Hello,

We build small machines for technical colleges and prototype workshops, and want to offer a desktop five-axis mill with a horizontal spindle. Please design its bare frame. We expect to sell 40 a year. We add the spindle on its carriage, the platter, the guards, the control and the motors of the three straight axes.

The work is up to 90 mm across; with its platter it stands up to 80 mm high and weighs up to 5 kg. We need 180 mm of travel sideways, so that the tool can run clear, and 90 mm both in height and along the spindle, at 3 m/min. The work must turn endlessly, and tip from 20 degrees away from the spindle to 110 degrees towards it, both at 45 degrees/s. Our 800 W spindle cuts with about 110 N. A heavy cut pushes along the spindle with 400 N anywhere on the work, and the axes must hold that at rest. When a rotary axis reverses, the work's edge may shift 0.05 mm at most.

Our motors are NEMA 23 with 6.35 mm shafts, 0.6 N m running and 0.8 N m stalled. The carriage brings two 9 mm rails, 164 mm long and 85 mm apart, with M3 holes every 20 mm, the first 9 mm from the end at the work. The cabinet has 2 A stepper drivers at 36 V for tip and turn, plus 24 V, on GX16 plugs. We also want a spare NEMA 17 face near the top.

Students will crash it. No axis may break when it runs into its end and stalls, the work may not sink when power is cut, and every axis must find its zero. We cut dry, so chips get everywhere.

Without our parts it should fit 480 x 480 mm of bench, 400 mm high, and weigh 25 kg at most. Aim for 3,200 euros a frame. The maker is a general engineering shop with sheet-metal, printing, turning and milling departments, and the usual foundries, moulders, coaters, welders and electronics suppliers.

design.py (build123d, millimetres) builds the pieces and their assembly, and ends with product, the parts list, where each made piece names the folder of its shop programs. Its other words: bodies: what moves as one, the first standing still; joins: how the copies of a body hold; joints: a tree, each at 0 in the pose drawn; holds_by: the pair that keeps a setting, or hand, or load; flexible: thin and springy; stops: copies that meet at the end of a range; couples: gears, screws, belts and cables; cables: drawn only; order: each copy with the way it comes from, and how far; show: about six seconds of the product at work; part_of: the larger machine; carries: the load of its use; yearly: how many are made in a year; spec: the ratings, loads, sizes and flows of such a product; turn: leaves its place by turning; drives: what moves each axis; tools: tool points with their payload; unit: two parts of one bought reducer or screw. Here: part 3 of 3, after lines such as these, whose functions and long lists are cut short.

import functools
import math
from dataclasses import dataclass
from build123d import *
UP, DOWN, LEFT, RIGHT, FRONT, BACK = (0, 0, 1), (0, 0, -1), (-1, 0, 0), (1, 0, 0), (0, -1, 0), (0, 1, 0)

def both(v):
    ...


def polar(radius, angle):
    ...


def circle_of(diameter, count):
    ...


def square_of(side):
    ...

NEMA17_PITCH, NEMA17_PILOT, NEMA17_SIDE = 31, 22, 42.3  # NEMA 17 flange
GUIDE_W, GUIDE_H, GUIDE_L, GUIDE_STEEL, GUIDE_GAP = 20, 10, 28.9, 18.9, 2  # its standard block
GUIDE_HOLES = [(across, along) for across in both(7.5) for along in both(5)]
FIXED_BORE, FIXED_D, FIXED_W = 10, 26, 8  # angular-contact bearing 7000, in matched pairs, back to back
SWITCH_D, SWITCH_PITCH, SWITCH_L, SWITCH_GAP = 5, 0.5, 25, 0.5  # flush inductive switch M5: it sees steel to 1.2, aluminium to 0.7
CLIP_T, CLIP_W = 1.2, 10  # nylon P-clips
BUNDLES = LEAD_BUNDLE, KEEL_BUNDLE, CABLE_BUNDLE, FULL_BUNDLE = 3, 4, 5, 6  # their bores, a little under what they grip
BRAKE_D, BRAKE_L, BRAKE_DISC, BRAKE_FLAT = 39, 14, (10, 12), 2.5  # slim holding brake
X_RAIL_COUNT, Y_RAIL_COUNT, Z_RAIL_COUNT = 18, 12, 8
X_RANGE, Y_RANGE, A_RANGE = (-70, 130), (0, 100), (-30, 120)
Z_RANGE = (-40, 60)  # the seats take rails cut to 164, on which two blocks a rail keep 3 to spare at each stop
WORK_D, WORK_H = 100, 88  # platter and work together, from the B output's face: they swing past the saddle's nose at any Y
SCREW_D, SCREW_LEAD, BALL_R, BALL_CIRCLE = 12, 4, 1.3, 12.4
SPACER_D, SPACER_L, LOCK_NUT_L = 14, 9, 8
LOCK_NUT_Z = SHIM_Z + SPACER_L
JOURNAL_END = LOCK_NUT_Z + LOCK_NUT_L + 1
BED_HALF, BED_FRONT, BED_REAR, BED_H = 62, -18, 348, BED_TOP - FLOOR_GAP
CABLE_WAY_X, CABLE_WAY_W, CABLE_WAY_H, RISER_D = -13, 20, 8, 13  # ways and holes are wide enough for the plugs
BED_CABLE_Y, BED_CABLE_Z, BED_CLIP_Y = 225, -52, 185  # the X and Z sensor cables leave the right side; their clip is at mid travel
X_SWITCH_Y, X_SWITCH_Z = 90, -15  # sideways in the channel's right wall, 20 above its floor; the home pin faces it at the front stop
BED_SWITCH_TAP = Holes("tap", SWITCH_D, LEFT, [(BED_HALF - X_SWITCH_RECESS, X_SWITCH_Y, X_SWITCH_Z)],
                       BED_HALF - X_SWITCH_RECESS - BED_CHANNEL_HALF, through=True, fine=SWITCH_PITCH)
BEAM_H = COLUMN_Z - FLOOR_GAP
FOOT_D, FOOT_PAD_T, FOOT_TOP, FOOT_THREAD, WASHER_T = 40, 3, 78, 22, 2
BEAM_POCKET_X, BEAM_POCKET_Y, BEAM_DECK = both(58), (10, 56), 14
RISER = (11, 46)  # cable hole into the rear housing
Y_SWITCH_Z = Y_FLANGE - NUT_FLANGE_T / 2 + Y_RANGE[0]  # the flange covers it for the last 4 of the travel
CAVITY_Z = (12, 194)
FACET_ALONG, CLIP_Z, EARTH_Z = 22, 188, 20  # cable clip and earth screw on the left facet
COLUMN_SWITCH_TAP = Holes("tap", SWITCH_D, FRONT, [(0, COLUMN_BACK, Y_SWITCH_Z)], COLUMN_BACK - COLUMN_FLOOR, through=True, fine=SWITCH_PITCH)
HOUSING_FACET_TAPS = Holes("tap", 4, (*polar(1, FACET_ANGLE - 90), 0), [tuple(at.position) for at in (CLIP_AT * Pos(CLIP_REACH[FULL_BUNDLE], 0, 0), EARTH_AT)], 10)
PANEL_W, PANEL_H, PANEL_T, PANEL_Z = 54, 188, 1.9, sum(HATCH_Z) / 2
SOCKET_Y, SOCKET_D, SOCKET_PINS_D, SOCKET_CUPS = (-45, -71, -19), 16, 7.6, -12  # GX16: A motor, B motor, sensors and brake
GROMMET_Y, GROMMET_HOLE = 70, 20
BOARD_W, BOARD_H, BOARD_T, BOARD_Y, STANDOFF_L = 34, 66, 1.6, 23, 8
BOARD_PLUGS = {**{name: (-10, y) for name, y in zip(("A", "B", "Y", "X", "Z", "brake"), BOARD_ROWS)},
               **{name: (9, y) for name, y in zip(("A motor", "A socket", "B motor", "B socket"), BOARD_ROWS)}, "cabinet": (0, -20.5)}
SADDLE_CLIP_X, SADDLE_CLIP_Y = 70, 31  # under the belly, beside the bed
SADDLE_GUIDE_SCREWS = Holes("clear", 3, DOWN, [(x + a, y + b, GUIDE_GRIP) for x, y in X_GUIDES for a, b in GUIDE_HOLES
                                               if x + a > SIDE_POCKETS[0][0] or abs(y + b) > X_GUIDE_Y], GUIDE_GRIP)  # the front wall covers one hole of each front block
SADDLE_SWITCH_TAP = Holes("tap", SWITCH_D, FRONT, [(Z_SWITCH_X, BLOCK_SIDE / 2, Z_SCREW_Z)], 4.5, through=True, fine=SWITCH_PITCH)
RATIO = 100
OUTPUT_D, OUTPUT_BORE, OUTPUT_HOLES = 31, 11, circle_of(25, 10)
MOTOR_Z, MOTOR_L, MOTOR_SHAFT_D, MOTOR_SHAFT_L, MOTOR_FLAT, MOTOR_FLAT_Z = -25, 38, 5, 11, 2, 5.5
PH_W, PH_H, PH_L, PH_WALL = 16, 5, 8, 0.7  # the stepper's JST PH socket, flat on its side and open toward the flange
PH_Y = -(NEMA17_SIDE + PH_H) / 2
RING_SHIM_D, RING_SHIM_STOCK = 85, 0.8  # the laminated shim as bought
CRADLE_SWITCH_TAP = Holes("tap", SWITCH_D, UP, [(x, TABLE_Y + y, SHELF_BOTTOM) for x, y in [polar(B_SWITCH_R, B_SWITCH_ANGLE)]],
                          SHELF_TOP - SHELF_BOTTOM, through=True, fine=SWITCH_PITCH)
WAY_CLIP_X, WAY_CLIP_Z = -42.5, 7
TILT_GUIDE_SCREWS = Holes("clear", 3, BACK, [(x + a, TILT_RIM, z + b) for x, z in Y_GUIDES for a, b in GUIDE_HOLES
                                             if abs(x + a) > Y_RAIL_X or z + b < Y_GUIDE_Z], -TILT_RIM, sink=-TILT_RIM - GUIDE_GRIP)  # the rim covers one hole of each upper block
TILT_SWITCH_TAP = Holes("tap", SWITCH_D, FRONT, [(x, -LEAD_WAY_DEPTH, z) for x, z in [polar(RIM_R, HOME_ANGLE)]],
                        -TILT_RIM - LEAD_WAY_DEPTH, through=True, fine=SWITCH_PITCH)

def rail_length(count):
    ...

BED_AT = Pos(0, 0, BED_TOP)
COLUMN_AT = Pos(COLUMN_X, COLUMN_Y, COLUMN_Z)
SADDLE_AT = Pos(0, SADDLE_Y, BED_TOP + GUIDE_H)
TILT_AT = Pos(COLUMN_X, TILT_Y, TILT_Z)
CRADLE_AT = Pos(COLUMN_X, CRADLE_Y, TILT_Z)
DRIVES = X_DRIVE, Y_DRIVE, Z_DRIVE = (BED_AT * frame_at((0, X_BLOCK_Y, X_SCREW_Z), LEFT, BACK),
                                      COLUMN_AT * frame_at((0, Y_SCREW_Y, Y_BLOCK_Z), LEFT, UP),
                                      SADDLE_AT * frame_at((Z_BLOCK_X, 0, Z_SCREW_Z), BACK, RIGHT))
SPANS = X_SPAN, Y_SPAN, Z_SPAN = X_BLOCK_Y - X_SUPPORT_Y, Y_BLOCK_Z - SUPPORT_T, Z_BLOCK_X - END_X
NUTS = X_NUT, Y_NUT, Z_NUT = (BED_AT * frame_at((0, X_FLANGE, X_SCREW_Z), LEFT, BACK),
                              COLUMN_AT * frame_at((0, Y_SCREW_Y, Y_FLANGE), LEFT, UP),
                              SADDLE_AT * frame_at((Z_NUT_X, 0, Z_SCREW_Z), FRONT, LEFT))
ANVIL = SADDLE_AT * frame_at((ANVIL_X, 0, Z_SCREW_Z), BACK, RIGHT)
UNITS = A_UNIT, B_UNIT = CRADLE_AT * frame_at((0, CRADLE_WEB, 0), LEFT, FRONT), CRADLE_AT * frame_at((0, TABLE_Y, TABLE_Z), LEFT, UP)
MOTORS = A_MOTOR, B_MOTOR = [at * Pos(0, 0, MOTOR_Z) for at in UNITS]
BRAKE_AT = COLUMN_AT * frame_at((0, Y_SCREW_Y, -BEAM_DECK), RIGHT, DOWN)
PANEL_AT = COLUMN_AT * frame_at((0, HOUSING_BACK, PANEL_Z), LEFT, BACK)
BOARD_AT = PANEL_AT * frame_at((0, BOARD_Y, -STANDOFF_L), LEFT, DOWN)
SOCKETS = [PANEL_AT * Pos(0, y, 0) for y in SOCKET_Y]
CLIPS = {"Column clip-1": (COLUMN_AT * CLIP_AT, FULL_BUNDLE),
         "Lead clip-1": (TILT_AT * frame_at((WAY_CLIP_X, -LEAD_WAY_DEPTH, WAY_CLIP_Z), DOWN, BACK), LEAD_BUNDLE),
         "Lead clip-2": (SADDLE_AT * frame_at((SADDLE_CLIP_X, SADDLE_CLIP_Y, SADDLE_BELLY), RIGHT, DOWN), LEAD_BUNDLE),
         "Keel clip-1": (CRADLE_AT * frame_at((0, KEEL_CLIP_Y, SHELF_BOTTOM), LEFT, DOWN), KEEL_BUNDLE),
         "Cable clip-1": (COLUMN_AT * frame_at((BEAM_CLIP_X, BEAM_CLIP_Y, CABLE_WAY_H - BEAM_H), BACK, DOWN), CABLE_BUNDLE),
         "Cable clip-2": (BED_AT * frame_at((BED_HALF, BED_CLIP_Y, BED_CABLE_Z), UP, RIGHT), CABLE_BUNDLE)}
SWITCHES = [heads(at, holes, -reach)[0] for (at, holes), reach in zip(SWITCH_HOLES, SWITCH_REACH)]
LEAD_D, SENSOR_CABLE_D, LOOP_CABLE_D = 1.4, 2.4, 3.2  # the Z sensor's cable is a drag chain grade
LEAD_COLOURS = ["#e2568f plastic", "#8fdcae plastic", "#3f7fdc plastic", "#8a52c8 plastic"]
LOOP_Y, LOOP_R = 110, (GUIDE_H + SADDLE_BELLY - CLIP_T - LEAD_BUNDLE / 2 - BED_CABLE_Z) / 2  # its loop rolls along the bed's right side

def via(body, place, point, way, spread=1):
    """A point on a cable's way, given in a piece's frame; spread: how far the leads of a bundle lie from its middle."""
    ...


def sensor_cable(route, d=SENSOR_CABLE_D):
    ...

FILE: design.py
def motor_leads(route):
    """Four leads side by side."""
    across, leads = Vector(RIGHT), [[] for _ in LEAD_COLOURS]
    for body, point, way, spread in route:
        across = (across - way * across.dot(way)).normalized()
        for lead, (u, v) in zip(leads, circle_of(2 * spread, 4)):
            lead.append([body, list(point + across * u + way.cross(across) * v), list(way)])
    return [{"d": LEAD_D, "finish": colour, "through": lead} for colour, lead in zip(LEAD_COLOURS, leads)]


def through_the_clip(body, clip, u=0, v=0, way=1):
    """u, v: the place in the bundle; way: along the clip's y or against it."""
    at, bundle = CLIPS[clip]
    return [via(body, at, (u, way * y, CLIP_T + bundle / 2 + v), (0, way, 0), 0.75) for y in both(CLIP_W / 2 + 1)]


def from_the_board(plug):
    return [via("frame", BOARD_AT, (*BOARD_PLUGS[plug], z), UP) for z in (BOARD_T, 11)]


def into_the_sensor(body, k):
    return via(body, SWITCHES[k - 1], (0, 0, SWITCH_L), DOWN)


def into_the_motor(body, motor):
    return via(body, motor, (0, PH_Y, PH_L - MOTOR_L + 2), DOWN)


def out_of_the_housing(plug, y, u, v):
    """From the board through the grommet and the clip, and down beside the left facet; y: its depth in the cavity; u, v: the place in the bundle."""
    return [*from_the_board(plug), via("frame", COLUMN_AT, (BOARD_PLUGS[plug][0] / 2 - u, y, 157 + v), UP),
            *[via("frame", PANEL_AT, (2 * u, GROMMET_Y + 2 * v, z), UP) for z in (-12, 3)],
            via("frame", COLUMN_AT, (-18, 98 + 2 * v, CLIP_Z - 8 - 2 * u), (-1, -0.3, 0.6), 1.3),
            *through_the_clip("frame", "Column clip-1", u, v),
            via("frame", COLUMN_AT, (-63 + u, 69 + v, CLIP_Z - 17), (-0.25, 0, -1), 1.5),
            via("frame", COLUMN_AT, (-63 + 2 * u, 73 + 3 * v, 146), (0.1, 0, -1), 2.2),
            via("frame", COLUMN_AT, (-58 + 2 * u, 69 + 2 * v, 100), (0, -0.15, -1), 1.2)]


def under_the_cradle(lift, u):
    """The slack for the tilt, up to the keel's clip."""
    return [via("frame", COLUMN_AT, (-69 + lift, 54, 62), (-0.2, -0.6, -1), 2.5), via("Y slide", TILT_AT, (-68 + lift, 20, -42 + lift), (0.2, -1, -0.7), 3),
            via("cradle", CRADLE_AT, (-6, 24, -101 + lift), (1, -0.6, -0.2), 2), via("cradle", CRADLE_AT, (9 + lift, 5, -85), (-0.25, -0.5, 1), 1.5),
            *through_the_clip("cradle", "Keel clip-1", u, way=-1)]


def service_loop(plug, y):
    """Up the cavity and down its left side, so that the connector plate swings out with everything plugged in."""
    level = PANEL_Z + BOARD_Y + BOARD_PLUGS[plug][1]
    return [*from_the_board(plug), *[via("frame", COLUMN_AT, (-11, y, z), UP) for z in (level + 24, 168)],
            via("frame", COLUMN_AT, (-25.5, y, 182.5), LEFT), *[via("frame", COLUMN_AT, (-40, y, z), DOWN) for z in (168, 80)]]


def down_the_riser(u, v):
    return [via("frame", COLUMN_AT, (-14, RISER[1] + v, 50 + u), (1, 0, -0.3)),
            *[via("frame", COLUMN_AT, (RISER[0] + u, RISER[1] + v, z), DOWN) for z in (CAVITY_Z[0] + 8, -BEAM_DECK)]]


def out_of_the_bed(u):
    """Along the beam's way, through the bed's rear pocket and out of its right side."""
    return [via("frame", COLUMN_AT, (48, 31 + 1.5 * u, 4.3 - BEAM_H), (1, -0.1, 0)), *through_the_clip("frame", "Cable clip-1", u),
            *[via("frame", BED_AT, (CABLE_WAY_X + 1.5 * u, y, 4.3 - BED_H), FRONT) for y in (266, 248)],
            *[via("frame", BED_AT, (x, BED_CABLE_Y + 2, BED_CABLE_Z - 1.5 * u), RIGHT) for x in (30, BED_HALF - 8)],
            via("frame", BED_AT, (BED_HALF + 8, BED_CABLE_Y - 15, BED_CABLE_Z - 1.5 * u), FRONT), *through_the_clip("frame", "Cable clip-2", -u)]


A_LEADS = motor_leads([
    *out_of_the_housing("A motor", 55, -0.9, -0.8),
    via("frame", COLUMN_AT, (-68, 48, 76), (-0.3, -1, -0.2), 2),
    via("Y slide", TILT_AT, (-71, 14, WAY_CLIP_Z - 2), (0.1, -1, 0.1), 2),
    via("Y slide", TILT_AT, (-64, -4, WAY_CLIP_Z), (1, -1, 0)),
    *through_the_clip("Y slide", "Lead clip-1", way=-1),
    via("Y slide", TILT_AT, (-27, -9, 15), (0.4, 0, 1)), via("Y slide", TILT_AT, (-12, -9, 26), (1, 0, 0.1)),
    via("Y slide", TILT_AT, (0, 2, -PH_Y), BACK), into_the_motor("Y slide", A_MOTOR)])
B_LEADS = motor_leads([
    *out_of_the_housing("B motor", 50, 0.9, -0.8), *under_the_cradle(0, 0.5),
    via("cradle", CRADLE_AT, (0, -50, -66), FRONT), into_the_motor("cradle", B_MOTOR)])
SOCKET_LEADS = [lead for plug, socket, x in (("A socket", SOCKETS[0], 17), ("B socket", SOCKETS[1], 12)) for lead in motor_leads([
    *from_the_board(plug), via("frame", BOARD_AT, (x, BOARD_PLUGS[plug][1] - 12, 21), FRONT),
    via("frame", socket, (-x / 2, 16, -29), FRONT), via("frame", socket, (0, 0, SOCKET_CUPS), UP, SOCKET_PINS_D / 2)])]
BRAKE_CABLE = sensor_cable([*service_loop("brake", 49), *down_the_riser(-1.5, 2), via("frame", COLUMN_AT, (-3, 51, -26), (-1, 0.1, 0)),
                            via("frame", COLUMN_AT, (-16, 40, -23), (-0.05, -1, 0.1)), via("frame", BRAKE_AT, (*polar(BRAKE_D / 2, 232), 7), (*polar(1, 52), 0))])
SENSOR_CABLES = [
    sensor_cable([*service_loop("X", 42), *down_the_riser(-0.5, -2.5), *out_of_the_bed(-1.2),
                  via("frame", BED_AT, (BED_HALF + 2, 135, -36), (0, -1, 0.5)), via("frame", BED_AT, (BED_HALF + 5, X_SWITCH_Y + 12, X_SWITCH_Z - 2), (0, -1, 0.3)),
                  into_the_sensor("frame", 1)]),
    sensor_cable([*service_loop("Y", 38.5), via("frame", COLUMN_AT, (-24, 54, 42), (0.4, 0.6, -1)),
                  via("frame", COLUMN_AT, (-11, 66, Y_SWITCH_Z + 2), (1, 0, -0.4)), into_the_sensor("frame", 2)]),
    sensor_cable([*out_of_the_housing("A", 55, 1.1, 1.3), via("frame", COLUMN_AT, (-66, 50, 69), (-0.2, -1, -0.4)),
                  via("Y slide", TILT_AT, (-65, 24, -9), (0.25, -1, 0)), into_the_sensor("Y slide", 3)]),
    sensor_cable([*service_loop("Z", 45.5), *down_the_riser(2, 0.5), *out_of_the_bed(0.8),
                  via("frame", BED_AT, (SADDLE_CLIP_X, LOOP_Y, BED_CABLE_Z), FRONT), via("frame", BED_AT, (SADDLE_CLIP_X, LOOP_Y - LOOP_R, BED_CABLE_Z + LOOP_R), UP),
                  via("saddle", BED_AT, (SADDLE_CLIP_X, LOOP_Y, BED_CABLE_Z + 2 * LOOP_R), BACK), *through_the_clip("saddle", "Lead clip-2", way=-1),
                  via("saddle", SADDLE_AT, (78, 56, -8), (0.8, 1, 0.3)), via("saddle", SADDLE_AT, (99, 63, 10), (1, -0.1, 0.9)), into_the_sensor("saddle", 4)], LOOP_CABLE_D),
    sensor_cable([*out_of_the_housing("B", 50, -1.1, 1.3), *under_the_cradle(3.5, -0.8),
                  via("cradle", CRADLE_AT, (3, -38, -72), (0.4, -0.4, -1)), via("cradle", CRADLE_AT, (15, -40, -81), RIGHT), into_the_sensor("cradle", 5)])]
SIGNAL_CABLE = sensor_cable([*from_the_board("cabinet"), via("frame", PANEL_AT, (0, -8, -30), FRONT),
                             *[via("frame", SOCKETS[2], (0, 0, z), UP) for z in (-19, SOCKET_CUPS)]], 3)


# ================================================================ product
def copies(piece, first, last=None):
    return [f"{piece}-{k}" for k in range(first, (last or first) + 1)]


def batch(piece, count, k):
    """The k-th set of so many copies."""
    return copies(piece, count * (k - 1) + 1, count * k)


def made(folder, material="aluminium 6061-T6", finish="aluminium"):
    return {"folder": folder, "material": material, "finish": finish}


def with_sensor(folder, tap):
    mouth = Vector(tap.at[0])
    return {**made(folder), "threads": [{"male": False, "d": tap.size, "pitch": tap.pitch, "from": list(mouth), "to": list(mouth + Vector(tap.way) * tap.depth)}]}


def bought(name, material, finish, grams, *threads):
    return {"bought": name, "material": material, "finish": finish, "grams": grams, **({"threads": list(threads)} if threads else {})}


def thread(male, d, pitch, z0, z1, x=0, y=0):
    return {"male": male, "d": d, "pitch": pitch, "from": [x, y, z0], "to": [x, y, z1]}


def put(names, way, travel=40):
    return {"put": [names] if isinstance(names, str) else names, "from": list(way), "travel": travel}


def linear_axis_pieces(axis, span, holes=0):
    screw_set = f"ball screw and nut 12 x 4, C7, thread {span} long, flange 42 x 26"
    pieces = {f"{axis} ball screw": bought(screw_set, "bearing steel", "bright steel", round(0.74 * span + 30), thread(True, FIXED_BORE, 1, JOURNAL_END, LOCK_NUT_Z - 3)),
              f"{axis} ball nut": bought(screw_set, "bearing steel", "grey steel", 105)}
    if holes:
        rail_set = f"profile rail and two carriages, miniature 9, standard, {rail_length(holes):.0f} long, 1.86 kN"
        pieces[f"{axis} rail"] = bought(rail_set, "bearing steel", "ground steel", round(0.38 * rail_length(holes)))
        pieces[f"{axis} guide block"] = bought(rail_set, "bearing steel", "grey steel", 16, *[thread(False, 3, 0.5, GUIDE_H, GUIDE_H - 3, *xy) for xy in GUIDE_HOLES])
    return pieces


def screw_body(axis, k):
    return [f"{axis} ball screw-1", *batch("Fixed bearing inner ring", 2, k), f"Floating bearing inner ring-{k}", f"Bearing spacer-{k}", f"Lock nut-{k}", f"Coupling-{k}"]


def rotary_stator(k):
    return [f"{piece}-{k}" for piece in ("Reducer case", "Circular spline", "Crossed rollers", "Reducer seal", "Motor adapter", "Shaft seal", "O-ring",
                                         "Stepper stator", "Motor plug", "Thin bearing inner ring")] + batch("Stepper screw", 4, k)


def clip_set(clip):
    k = list(CLIPS).index(clip) + 1
    return [clip, f"Clip washer-{k}", f"Clip screw-{k}"]


def sensor_set(k):
    return [f"Home sensor-{k}", f"Sensor nut-{k}"]


def one_by_one(names, way, travel=40):
    return [put(name, way, travel) for name in names]


def bearing(kind, k):
    return [f"{kind} bearing {part}-{k}" for part in ("inner ring", "outer ring", "balls") if (kind, part) != ("Floating", "balls")]


def from_the_side(names, lift, side):
    """Screws under a roof are brought in from the side."""
    return {"put": names, "path": [list(lift), list(Vector(side) * 25)]}


def fixed_end_steps(k, way):
    across = Plane(DRIVES[k - 1]).x_dir
    return [put(bearing("Fixed", 2 * k - 1), way, 60), put(bearing("Fixed", 2 * k), way, 60), put(f"Bearing shim-{k}", way),
            put(f"Bearing spacer-{k}", way), put(f"Lock nut-{k}", way), put(f"Coupling-{k}", way), put(f"Motor bracket-{k}", way, 60),
            *[from_the_side(batch("Motor bracket screw", 2, pair), Vector(way) * 17, across * side) for pair, side in enumerate(both(1), 2 * k - 1)]]


def screw_drive_group(axis, k, way, *pins):
    back = tuple(-v for v in way)
    return {"group": f"{axis} drive", "steps": [
        {"put": [f"{axis} ball screw-1", f"{axis} ball nut-1"]},
        put(f"{axis} nut bracket-1", way, 290), *pins, put(batch("Flange screw", 4, k), back, 25), put(f"Nut buffer-{k}", back, 100),
        put(f"Buffer ring-{k}", way, 60), put(f"Bearing block-{k}", way, 60), *fixed_end_steps(k, way),
        put(bearing("Floating", k), back), put(f"Support block-{k}", back)]}


def rotary_drive_group(axis, k, way):
    return {"group": f"{axis} drive", "steps": [
        {"put": [f"Motor adapter-{k}"]}, put(f"Shaft seal-{k}", way),
        put([f"Stepper stator-{k}", f"Stepper rotor-{k}", f"Motor plug-{k}"], [-v for v in way]),
        put(batch("Stepper screw", 4, k), way), put(f"O-ring-{k}", way),
        put([f"{piece}-{k}" for piece in REDUCER_PARTS], way), put(f"Shaft end screw-{k}", way), put(f"Grease plug-{k}", way)]}


def axis_joint(name, kind, on, moves, place, way, span=None):
    return {"name": name, "type": kind, "on": on, "moves": moves, "at": list(place.position), "axis": list(way), **({"range": list(span)} if span else {})}


REDUCER = "strain wave reducer, flat cup unit 14 with crossed roller bearing, 100 to 1, mean load 11 N m, repeated peak 28 N m"
REDUCER_PARTS = {
    "Reducer case": bought(REDUCER, "bearing steel", "blackened steel", 215),
    "Circular spline": bought(REDUCER, "cast iron", "grey steel", 40),
    "Crossed rollers": bought(REDUCER, "bearing steel", "bright steel", 9),
    "Reducer seal": bought(REDUCER, "rubber NBR", "black rubber", 1),
    "Reducer output": bought(REDUCER, "bearing steel", "blackened steel", 58, *[thread(False, 3, 0.5, 0, -7, *xy) for xy in OUTPUT_HOLES]),
    "Flexspline": bought(REDUCER, "alloy steel", "bright steel", 12),
    "Wave generator": bought(REDUCER, "bearing steel", "bright steel", 30)}
STEPPER = "NEMA stepper motor 17, 42 x 38, D shaft 5 x 11 with tapped end, PH socket and plug, 0.4 N m, 1.7 A"
FIXED_BEARING = "angular contact ball bearing 7000 2RS, 10 x 26 x 8, one of a matched back-to-back pair (DB), ground for light preload"
THIN_BEARING = "thin section bearing 6816 ZZ, 80 x 100 x 10, 15 kN"
BRAKE = "slim spring-applied holding brake 39 x 14, D bore 6, 0.32 N m, 24 V, 7 W"
LEVELLING_FOOT = "levelling foot M10 x 60, steel base 40, rubber pad"
BLACK = {"finish": "blackened steel"}
MM_A_DEGREE = -SCREW_LEAD / 360

product = {
    "name": "Desktop five-axis mill frame",
    "yearly": 40,
    "part_of": "desktop five-axis milling machine",
    "pieces": {
        "Bed": with_sensor("bed", BED_SWITCH_TAP), "Cross beam": made("cross_beam"), "Foot bracket": made("foot_bracket"), "Column": with_sensor("column", COLUMN_SWITCH_TAP),
        "Rear housing": made("rear_housing"), "Angle bracket": made("angle_bracket"), "Saddle": with_sensor("saddle", SADDLE_SWITCH_TAP), "End plate": made("end_plate"),
        "Tilt housing": with_sensor("tilt_housing", TILT_SWITCH_TAP), "Cradle": with_sensor("cradle", CRADLE_SWITCH_TAP),
        "Bearing block": made("bearing_block"), "Motor bracket": made("motor_bracket"),
        "X nut bracket": made("x_nut_bracket"), "Y nut bracket": made("y_nut_bracket"), "Motor adapter": made("motor_adapter"),
        "Support block": made("support_block", finish="black anodised"),
        "Bearing spacer": made("bearing_spacer", "stainless steel 303", "stainless steel"),
        "Buffer ring": made("buffer_ring", "rubber NBR", "black rubber"), "Nut buffer": made("nut_buffer", "rubber NBR", "black rubber"),
        "Z buffer": made("z_buffer", "rubber NBR", "light grey plastic"),
        "Connector plate": made("connector_plate", "aluminium 5052-H32"),
        "Sensor board": made("sensor_board", "FR4", "green plastic"),
        **linear_axis_pieces("X", X_SPAN, X_RAIL_COUNT), **linear_axis_pieces("Y", Y_SPAN, Y_RAIL_COUNT), **linear_axis_pieces("Z", Z_SPAN),
        "Fixed bearing inner ring": bought(FIXED_BEARING, "bearing steel", "ground steel", 6),
        "Fixed bearing outer ring": bought(FIXED_BEARING, "bearing steel", "ground steel", 11),
        "Fixed bearing balls": bought(FIXED_BEARING, "bearing steel", "bright steel", 3),
        "Floating bearing inner ring": {"bought": "BEARING 686"}, "Floating bearing outer ring": {"bought": "BEARING 686"},
        "Thin bearing inner ring": bought(THIN_BEARING, "bearing steel", "ground steel", 62),
        "Thin bearing outer ring": bought(THIN_BEARING, "bearing steel", "nickel", 72),
        "Thin bearing balls": bought(THIN_BEARING, "bearing steel", "bright steel", 19),
        "Brake magnet": bought(BRAKE, "steel", "zinc steel", 82), "Brake disc": bought(BRAKE, "steel", "blackened steel", 7),
        "Lock nut": bought("bearing lock nut M10 x 1, self-locking", "steel", "blackened steel", 9, thread(False, FIXED_BORE, 1, 0, LOCK_NUT_L)),
        "Coupling": bought("clamp disc coupling 20 x 25, bores 8 and 6.35, 1.5 N m", "aluminium", "aluminium", 18),
        "Bearing shim": bought("shim ring 19 x 26 x 0.2, steel, DIN 988", "steel", "steel", 0.4),
        "Preload shim": bought(f"laminated shim ring 80 x 85, steel, {RING_SHIM_STOCK} thick as bought, peels by 0.025", "steel", "steel", 2),
        **REDUCER_PARTS,
        "Stepper stator": bought(STEPPER, "laminated steel", "black paint", 212, *[thread(False, 3, 0.5, 0, -4.5, *xy) for xy in square_of(NEMA17_PITCH)]),
        "Stepper rotor": bought(STEPPER, "laminated steel", "ground steel", 66, thread(False, 2.5, 0.45, MOTOR_SHAFT_L, MOTOR_SHAFT_L - 7)),
        "Motor plug": bought(STEPPER, "PA6", "white plastic", 0.5),
        "Shaft seal": bought("rotary shaft seal 5 x 12 x 3, NBR", "rubber NBR", "black rubber", 0.6),
        "Grease plug": bought("sealing plug 7 x 4, NBR", "rubber NBR", "dark grey plastic", 0.2),
        "O-ring": {"bought": "ORING 52x1"},
        "Foot": bought(LEVELLING_FOOT, "stainless steel 304", "stainless steel", 105, thread(True, 10, 1.5, 16, FOOT_TOP)),
        "Foot pad": bought(LEVELLING_FOOT, "rubber NBR", "black rubber", 4),
        "Foot washer": {"bought": "ISO7089 M10"}, "Foot nut": {"bought": "ISO7040 M10"},
        "Dowel": {"bought": "ISO2338 6x16"}, "Stop pin": {"bought": "ISO2338 4x12"}, "Home pin": {"bought": "ISO2338 5x12"},
        "Home sensor": bought("inductive proximity sensor M5 x 0.5, 25 long, flush, NPN, 24 V, range 1.5", "stainless steel 304", "stainless steel", 5,
                              thread(True, SWITCH_D, SWITCH_PITCH, 0, SWITCH_L)),
        "Sensor nut": bought("thin hexagon nut M5 x 0.5", "brass", "nickel", 0.5, thread(False, SWITCH_D, SWITCH_PITCH, 0, 2.5)),
        "Motor socket": bought("GX aviation connector, 16 mm panel socket, 4 pins, 125 V, 5 A", "zinc", "nickel", 12, thread(True, SOCKET_D, 1, 0, 11.5)),
        "Signal socket": bought("GX aviation connector, 16 mm panel socket, 8 pins, 125 V, 5 A", "zinc", "nickel", 12, thread(True, SOCKET_D, 1, 0, 11.5)),
        "Socket nut": bought("panel nut M16 x 1", "brass", "nickel", 1.4, thread(False, SOCKET_D, 1, 0, 2)),
        "Standoff": bought("hexagon standoff M3 x 8, female-female, 5.5 across flats, brass", "brass", "brass", 1.41,
                           *[thread(False, 3, 0.5, end, STANDOFF_L / 2) for end in (0, STANDOFF_L)]),
        "Grommet": {**bought("rubber grommet for a 20 mm hole, 20 x 15, 2 mm panel", "rubber", "black rubber", 2), "flexible": True},
        **{name: bought(f"nylon P-clip {bundle} mm, 10 wide, M4, natural", "PA6", "white plastic", grams) for name, bundle, grams in (
            ("Lead clip", LEAD_BUNDLE, 0.5), ("Keel clip", KEEL_BUNDLE, 0.55), ("Cable clip", CABLE_BUNDLE, 0.6), ("Column clip", FULL_BUNDLE, 0.7))},
        "Clip washer": {"bought": "ISO7089 M4"}, "Earth washer": {"bought": "ISO7089 M4"}, "Earth screw": {"bought": "ISO4762 M4x10", "finish": "zinc steel"},
        "Earth spring washer": bought("spring lock washer M4, DIN 127 B, 4.1 x 7.6 x 0.9", "spring steel", "zinc steel", 0.2),
        **{name: {"bought": f"ISO4762 {size}", **BLACK} for size, names in {
            "M2.5x8": ["Shaft end screw"], "M3x5": ["Standoff screw", "Board screw"],
            "M3x8": ["X rail screw", "Y rail screw", "Saddle screw", "Carriage screw", "Plate screw"],
            "M3x12": ["Cradle screw"], "M3x16": ["Tilt case screw"], "M3x20": ["Support screw", "Brake screw"], "M4x10": ["Clip screw"], "M4x12": ["Foot bracket screw", "Angle screw"],
            "M4x16": ["Motor bracket screw"], "M5x20": ["Y bracket screw"],
            "M5x25": ["Housing screw", "Block screw"], "M8x30": ["Beam screw"]}.items() for name in names},
        "Case screw": {"bought": "ISO4762 M3x20", "finish": "grey steel"}, "End plate screw": {"bought": "ISO4762 M3x8", "finish": "zinc steel"},
        "Accessory screw": {"bought": "ISO4762 M3x6", "finish": "zinc steel"},
        "X bracket screw": {"bought": "ISO7380 M4x12", **BLACK}, "Flange screw": {"bought": "ISO7380 M4x16", **BLACK},
        "Stepper screw": {"bought": "ISO10642 M3x6", **BLACK}},
    # Balls and rollers go with their outer rings. The outer ring of Thin bearing-2 spins freely until a platter caps it
    "bodies": {
        "frame": ["Bed-1"],
        "X screw": screw_body("X", 1), "Y screw": [*screw_body("Y", 2), "Brake disc-1"], "Z screw": screw_body("Z", 3),
        "saddle": ["Saddle-1", "X ball nut-1", "X nut bracket-1", "End plate-1", "Motor bracket-3", "Buffer ring-3", "Floating bearing outer ring-3",
                   "Nut buffer-1", "Bearing shim-3", *copies("X guide block", 1, 4), *copies("Saddle screw", 1, len(SADDLE_GUIDE_SCREWS.at)),
                   *batch("Flange screw", 4, 1), *copies("X bracket screw", 1, 2), *copies("Dowel", 7, 8), "Home pin-2", "Z buffer-1", *sensor_set(4), *clip_set("Lead clip-2"),
                   *copies("End plate screw", 1, 2), *batch("Motor bracket screw", 4, 3), *batch("Fixed bearing outer ring", 2, 3), *batch("Fixed bearing balls", 2, 3)],
        "Z nut": ["Z ball nut-1"],
        "Y slide": ["Tilt housing-1", "Y ball nut-1", "Y nut bracket-1", "Nut buffer-2", "Dowel-9", "Preload shim-1", *sensor_set(3), *rotary_stator(1),
                    *copies("Tilt case screw", 1, 8), *clip_set("Lead clip-1"), *copies("Y guide block", 1, 4),
                    *copies("Carriage screw", 1, len(TILT_GUIDE_SCREWS.at)), *batch("Flange screw", 4, 2), *copies("Y bracket screw", 1, 4)],
        "A rotor": ["Stepper rotor-1", "Wave generator-1", "Shaft end screw-1"],
        "cradle": ["Cradle-1", "Reducer output-1", "Flexspline-1", "Grease plug-1", "Home pin-1", "Stop pin-1", *sensor_set(5), *clip_set("Keel clip-1"), *copies("Case screw", 1, 8),
                   *copies("Thin bearing outer ring", 1, 2), *copies("Thin bearing balls", 1, 2), *copies("Cradle screw", 1, 10), *rotary_stator(2)],
        "B rotor": ["Stepper rotor-2", "Wave generator-2", "Shaft end screw-2"],
        "table": ["Reducer output-2", "Flexspline-2", "Grease plug-2"]},
    "joins": [
        *[[f"Dowel-{k}", f"{host}-1", "press"] for k, host in enumerate(
            ["Bed", "Rear housing", "Cross beam", "Cross beam", "Column", "Column", "X nut bracket", "X nut bracket", "Y nut bracket"], 1)],
        ["Stop pin-1", "Cradle-1", "press"], ["Home pin-1", "Cradle-1", "press"], ["Home pin-2", "X nut bracket-1", "press"],
        ["Thin bearing outer ring-1", "Cradle-1", "press"], ["Thin bearing inner ring-2", "Cradle-1", "press"],
        *[[f"Floating bearing inner ring-{k}", f"{axis} ball screw-1", "press"] for k, axis in enumerate("XYZ", 1)],
        *[[f"Coupling-{k}", f"{axis} ball screw-1", "clamp"] for k, axis in enumerate("XYZ", 1)],
        *[[f"Buffer ring-{k}", host, "glue"] for k, host in enumerate(["Bearing block-1", "Bearing block-2", "Saddle-1"], 1)],
        *[[f"Nut buffer-{k}", f"{axis} ball nut-1", "glue"] for k, axis in enumerate("XY", 1)], ["Z buffer-1", "Saddle-1", "glue"],
        *[[f"Shaft end screw-{k}", f"Stepper rotor-{k}", "glue"] for k in (1, 2)],
        *[[f"Shaft seal-{k}", f"Motor adapter-{k}", "press"] for k in (1, 2)], *[[f"Grease plug-{k}", f"Reducer output-{k}", "press"] for k in (1, 2)]],
    "joints": [
        axis_joint("X", "slide", "frame", "saddle", X_NUT, BACK, X_RANGE),
        axis_joint("Z", "slide", "saddle", "Z nut", Z_NUT, RIGHT, Z_RANGE),  # without its rails the nut rides on the screw alone
        # the brake holds Y through its screw: 0.32 N m against 0.06 from slide and payload
        {**axis_joint("Y", "slide", "frame", "Y slide", Y_NUT, UP, Y_RANGE), "holds_by": ["Brake disc-1", "Brake magnet-1"]},
        axis_joint("A", "hinge", "Y slide", "cradle", A_UNIT, BACK, A_RANGE),
        axis_joint("B", "hinge", "cradle", "table", B_UNIT, UP),
        axis_joint("X screw", "hinge", "frame", "X screw", X_DRIVE, BACK),
        axis_joint("Y screw", "hinge", "frame", "Y screw", Y_DRIVE, UP),
        axis_joint("Z screw", "hinge", "saddle", "Z screw", Z_DRIVE, RIGHT),
        axis_joint("A rotor", "hinge", "Y slide", "A rotor", A_MOTOR, BACK),
        axis_joint("B rotor", "hinge", "cradle", "B rotor", B_MOTOR, UP)],
    "couples": [
        *[{"follows": f"{axis} screw", "drive": axis, "ratio": 1 / MM_A_DEGREE, "between": [f"{axis} ball screw-1", f"{axis} ball nut-1"], "unit": True} for axis in "XYZ"],
        *[{"follows": f"{axis} rotor", "drive": axis, "ratio": -RATIO, "between": [f"Wave generator-{k}", f"Flexspline-{k}"], "unit": True} for k, axis in enumerate("AB", 1)]],
    # Each stop is rubber on solid metal, lies on its screw's axis and bears a stalled motor's 1.1 kN. The guide blocks stay whole on their rails.
    "stops": [
        *[{"joint": axis, "at": end, "between": pair} for k, (axis, span, anvil) in enumerate((("X", X_RANGE, "Bed-1"), ("Y", Y_RANGE, "Support block-2")), 1)
          for end, pair in zip(span, ([f"Nut buffer-{k}", anvil], [f"{axis} nut bracket-1", f"Buffer ring-{k}"]))],
        *[{"joint": "Z", "at": end, "between": ["Z ball nut-1", other]} for end, other in zip(Z_RANGE, ("Z buffer-1", "Buffer ring-3"))]],
    # 0.4 N m x 100 x 0.7 gives 28 N m at standstill, the reducer's peak. At 750 rpm the motor still gives 17; the reducer allows a mean of 11.
    "drives": [{"joint": axis, "by": [f"Stepper stator-{k}", f"Stepper rotor-{k}"], "rated": 11, "peak": 28, "speed": 45, "brake": False} for k, axis in enumerate("AB", 1)],
    "tools": [{"on": "Reducer output-2", "at": list(B_UNIT.position), "payload_kg": 5}],
    "carries": [{"on": ["Reducer output-2"], "newtons": 50}],
    # Supplies, drivers and the stop button stand in the control cabinet; the button's relay cuts the 36 V rail and the brake's +24 V.
    # 36 V, 10 A: chopper driver A, 1.7 A a phase -> Motor socket-1 (5 A) -> Sensor board-1 (XH plugs, 3 A) -> four leads -> Motor plug-1 (2 A)
    #             chopper driver B, 1.7 A a phase -> Motor socket-2 (5 A) -> Sensor board-1 -> four leads -> Motor plug-2; X, Y and Z take 2 A each.
    # 24 V, 0.5 A: Signal socket-1 -> Sensor board-1 (fuse, diode, pull-ups, filters) -> three-core cables with JST XH plugs
    #             -> Home sensor-1 (X), -2 (Y), -3 (A), -4 (Z), -5 (B); their NPN outputs return through the same socket to the home inputs.
    #             The controller's brake output and the stop relay, in series in the +24 V leg -> Signal socket-1 -> fuse and flyback diode
    #             -> two-core cable -> Brake magnet-1, 0.3 A. The coil's other end stays on 0 V, so a lead chafed to the frame closes the brake.
    # Earth: the cabinet's green and yellow lead ends in a ring terminal under Earth screw-1; the frame's joints are bare metal.
    # The motors of X, Y and Z bring their own cables. Between their clips the leads hang free; their points there ride on the nearest body
    "cables": [*A_LEADS, *B_LEADS, *SOCKET_LEADS, *SENSOR_CABLES, BRAKE_CABLE, SIGNAL_CABLE],
    # The flange screws of X and Y are left snug on the bench. They are tightened near mid travel, once the slide is screwed to its blocks and bracket.
    # The sockets are wired on the bench; at the machine every cable is only plugged in.
    # Each is laid as its motor, brake or sensor goes in, before its clip is closed
    "order": [
        {"put": ["Bed-1"]}, put("Dowel-1", UP), *one_by_one(sensor_set(1) + clip_set("Cable clip-2"), RIGHT),
        put("Cross beam-1", DOWN, 80), put(copies("Beam screw", 9, 10), LEFT), put(batch("Beam screw", 4, 1), DOWN, 60),
        *one_by_one(clip_set("Cable clip-1"), DOWN), put(copies("Dowel", 3, 4), UP),
        *[step for k, way in enumerate((LEFT, RIGHT), 1) for step in (put(f"Foot bracket-{k}", way), put(batch("Foot bracket screw", 4, k), way))],
        *[put([f"Foot-{k}", f"Foot pad-{k}"], DOWN, 70) for k in (1, 2, 3, 4)], put(copies("Foot washer", 1, 4), UP, 70), put(copies("Foot nut", 1, 4), UP, 70),
        *[put([f"X rail-{k}"], UP) for k in (1, 2)], put(copies("X rail screw", 1, 2 * X_RAIL_COUNT), UP), put(copies("X guide block", 1, 4), FRONT, 220),
        screw_drive_group("X", 1, BACK, put(copies("Dowel", 7, 8), UP), put("Home pin-2", RIGHT)),
        put("@X drive", UP, 60), put(batch("Block screw", 2, 1), DOWN, 60), put(batch("Support screw", 2, 1), UP),
        {"group": "cross slide", "steps": [{"put": ["Saddle-1"]}, *one_by_one(clip_set("Lead clip-2"), DOWN)]},
        put("@cross slide", UP), put(copies("X bracket screw", 1, 2), UP, 60),
        *[from_the_side([f"Saddle screw-{k}" for k, (_, y, _) in enumerate(SADDLE_GUIDE_SCREWS.at, 1) if y * side > 0], (0, 0, 9), (0, side, 0)) for side in both(1)],
        put("Buffer ring-3", LEFT, 20), {"put": ["Z ball screw-1", "Z ball nut-1"], "path": [[-51, 0, 0], [0, 0, 60]]}, *fixed_end_steps(3, RIGHT),
        put(bearing("Floating", 3), LEFT), put("End plate-1", LEFT), put(copies("End plate screw", 1, 2), LEFT),
        {**put("Z buffer-1", UP, 50), "turn": {"at": list(ANVIL.position), "axis": list(RIGHT), "angle": 180}}, *one_by_one(sensor_set(4), BACK),
        screw_drive_group("Y", 2, UP, put("Dowel-9", FRONT)),
        {"group": "column", "steps": [
            {"put": ["Column-1"]}, put(copies("Dowel", 5, 6), BACK), *one_by_one(sensor_set(2), BACK),
            put("Rear housing-1", BACK), put(copies("Housing screw", 1, 6), BACK, 70), put("Dowel-2", FRONT, 60),
            *[put([f"Y rail-{k}"], FRONT) for k in (1, 2)], put(copies("Y rail screw", 1, 2 * Y_RAIL_COUNT), FRONT), put(copies("Y guide block", 1, 4), UP, 260),
            put("@Y drive", FRONT, 70), put(batch("Block screw", 2, 2), BACK, 60), put(batch("Support screw", 2, 2), FRONT)]},
        put("@column", UP, 50), put(batch("Beam screw", 4, 2), DOWN, 70), put(["Brake magnet-1", "Brake disc-1"], DOWN), put(copies("Brake screw", 1, 3), DOWN, 50),
        rotary_drive_group("A", 1, FRONT),
        {"group": "tilt stage", "steps": [
            {"put": ["Tilt housing-1"]}, put("@A drive", BACK, 60), put(copies("Tilt case screw", 1, 8), FRONT),
            *one_by_one(sensor_set(3) + clip_set("Lead clip-1"), BACK)]},
        put("@tilt stage", FRONT), put(copies("Carriage screw", 1, len(TILT_GUIDE_SCREWS.at)), FRONT, 50), put(copies("Y bracket screw", 1, 4), FRONT, 60),
        put("Preload shim-1", FRONT),
        rotary_drive_group("B", 2, UP),
        {"group": "table stage", "steps": [
            {"put": ["Cradle-1"]}, put(bearing("Thin", 1), BACK), put(["Home pin-1", "Stop pin-1"], BACK), put(bearing("Thin", 2), UP),
            put("@B drive", DOWN), put(copies("Case screw", 1, 8), UP), *one_by_one(sensor_set(5) + clip_set("Keel clip-1"), DOWN)]},
        put("@table stage", FRONT), put(copies("Cradle screw", 1, 10), FRONT),
        put("Angle bracket-1", BACK), put(copies("Angle screw", 1, 2), BACK), put("Accessory screw-1", UP),
        {"group": "connector panel", "steps": [
            {"put": ["Connector plate-1"]}, put("Grommet-1", BACK), put([*copies("Motor socket", 1, 2), "Signal socket-1"], FRONT), put(copies("Socket nut", 1, 3), BACK),
            put(copies("Standoff", 1, 4), FRONT), put(copies("Standoff screw", 1, 4), BACK), put("Sensor board-1", FRONT), put(copies("Board screw", 1, 4), FRONT)]},
        put("@connector panel", BACK), put(copies("Plate screw", 1, 4), BACK),
        *one_by_one([*clip_set("Column clip-1"), "Earth washer-1", "Earth spring washer-1", "Earth screw-1"], -Vector(HOUSING_FACET_TAPS.way))],
    "show": [{"move": {"Y": 90, "X": 70, "Z": 45}, "seconds": 1.3},
             {"move": {"A": 90, "Y": 55, "X": -12}, "seconds": 1.4},
             {"move": {"Z": -38, "B": 180, "X": -50}, "seconds": 1.3},
             {"move": {"A": 40, "B": 360, "X": 30, "Y": 75, "Z": -20}, "seconds": 1.3},
             {"move": {"A": 0, "X": 0, "Y": 0, "Z": 0}, "seconds": 1.2}],
    "spec": {"grams": 19000,
             "volts": 36, "mates": [["Motor bracket-2", "NEMA 23"], ["Angle bracket-1", "NEMA 17"]],
             # A heavy cut, at the table's face (12.4 N m on A) and at the work's top edge (23 N m on A, 20 on B), where the axes hold it at rest.
             # Turning, they feed 190 N even there; a spindle of 800 W cuts with about 110.
             "loads": [*[{"on": "Reducer output-2", "newtons": 400, "way": list(LEFT), "at": list((B_UNIT * Pos(at)).position)} for at in ((0, 0, 0), (0, WORK_D / 2, WORK_H))],
                       *[{"joint": axis, "newtons": 1100} for axis in "XYZ"], *[{"joint": axis, "newton_metres": 28} for axis in "AB"]]},  # stalled motors
}
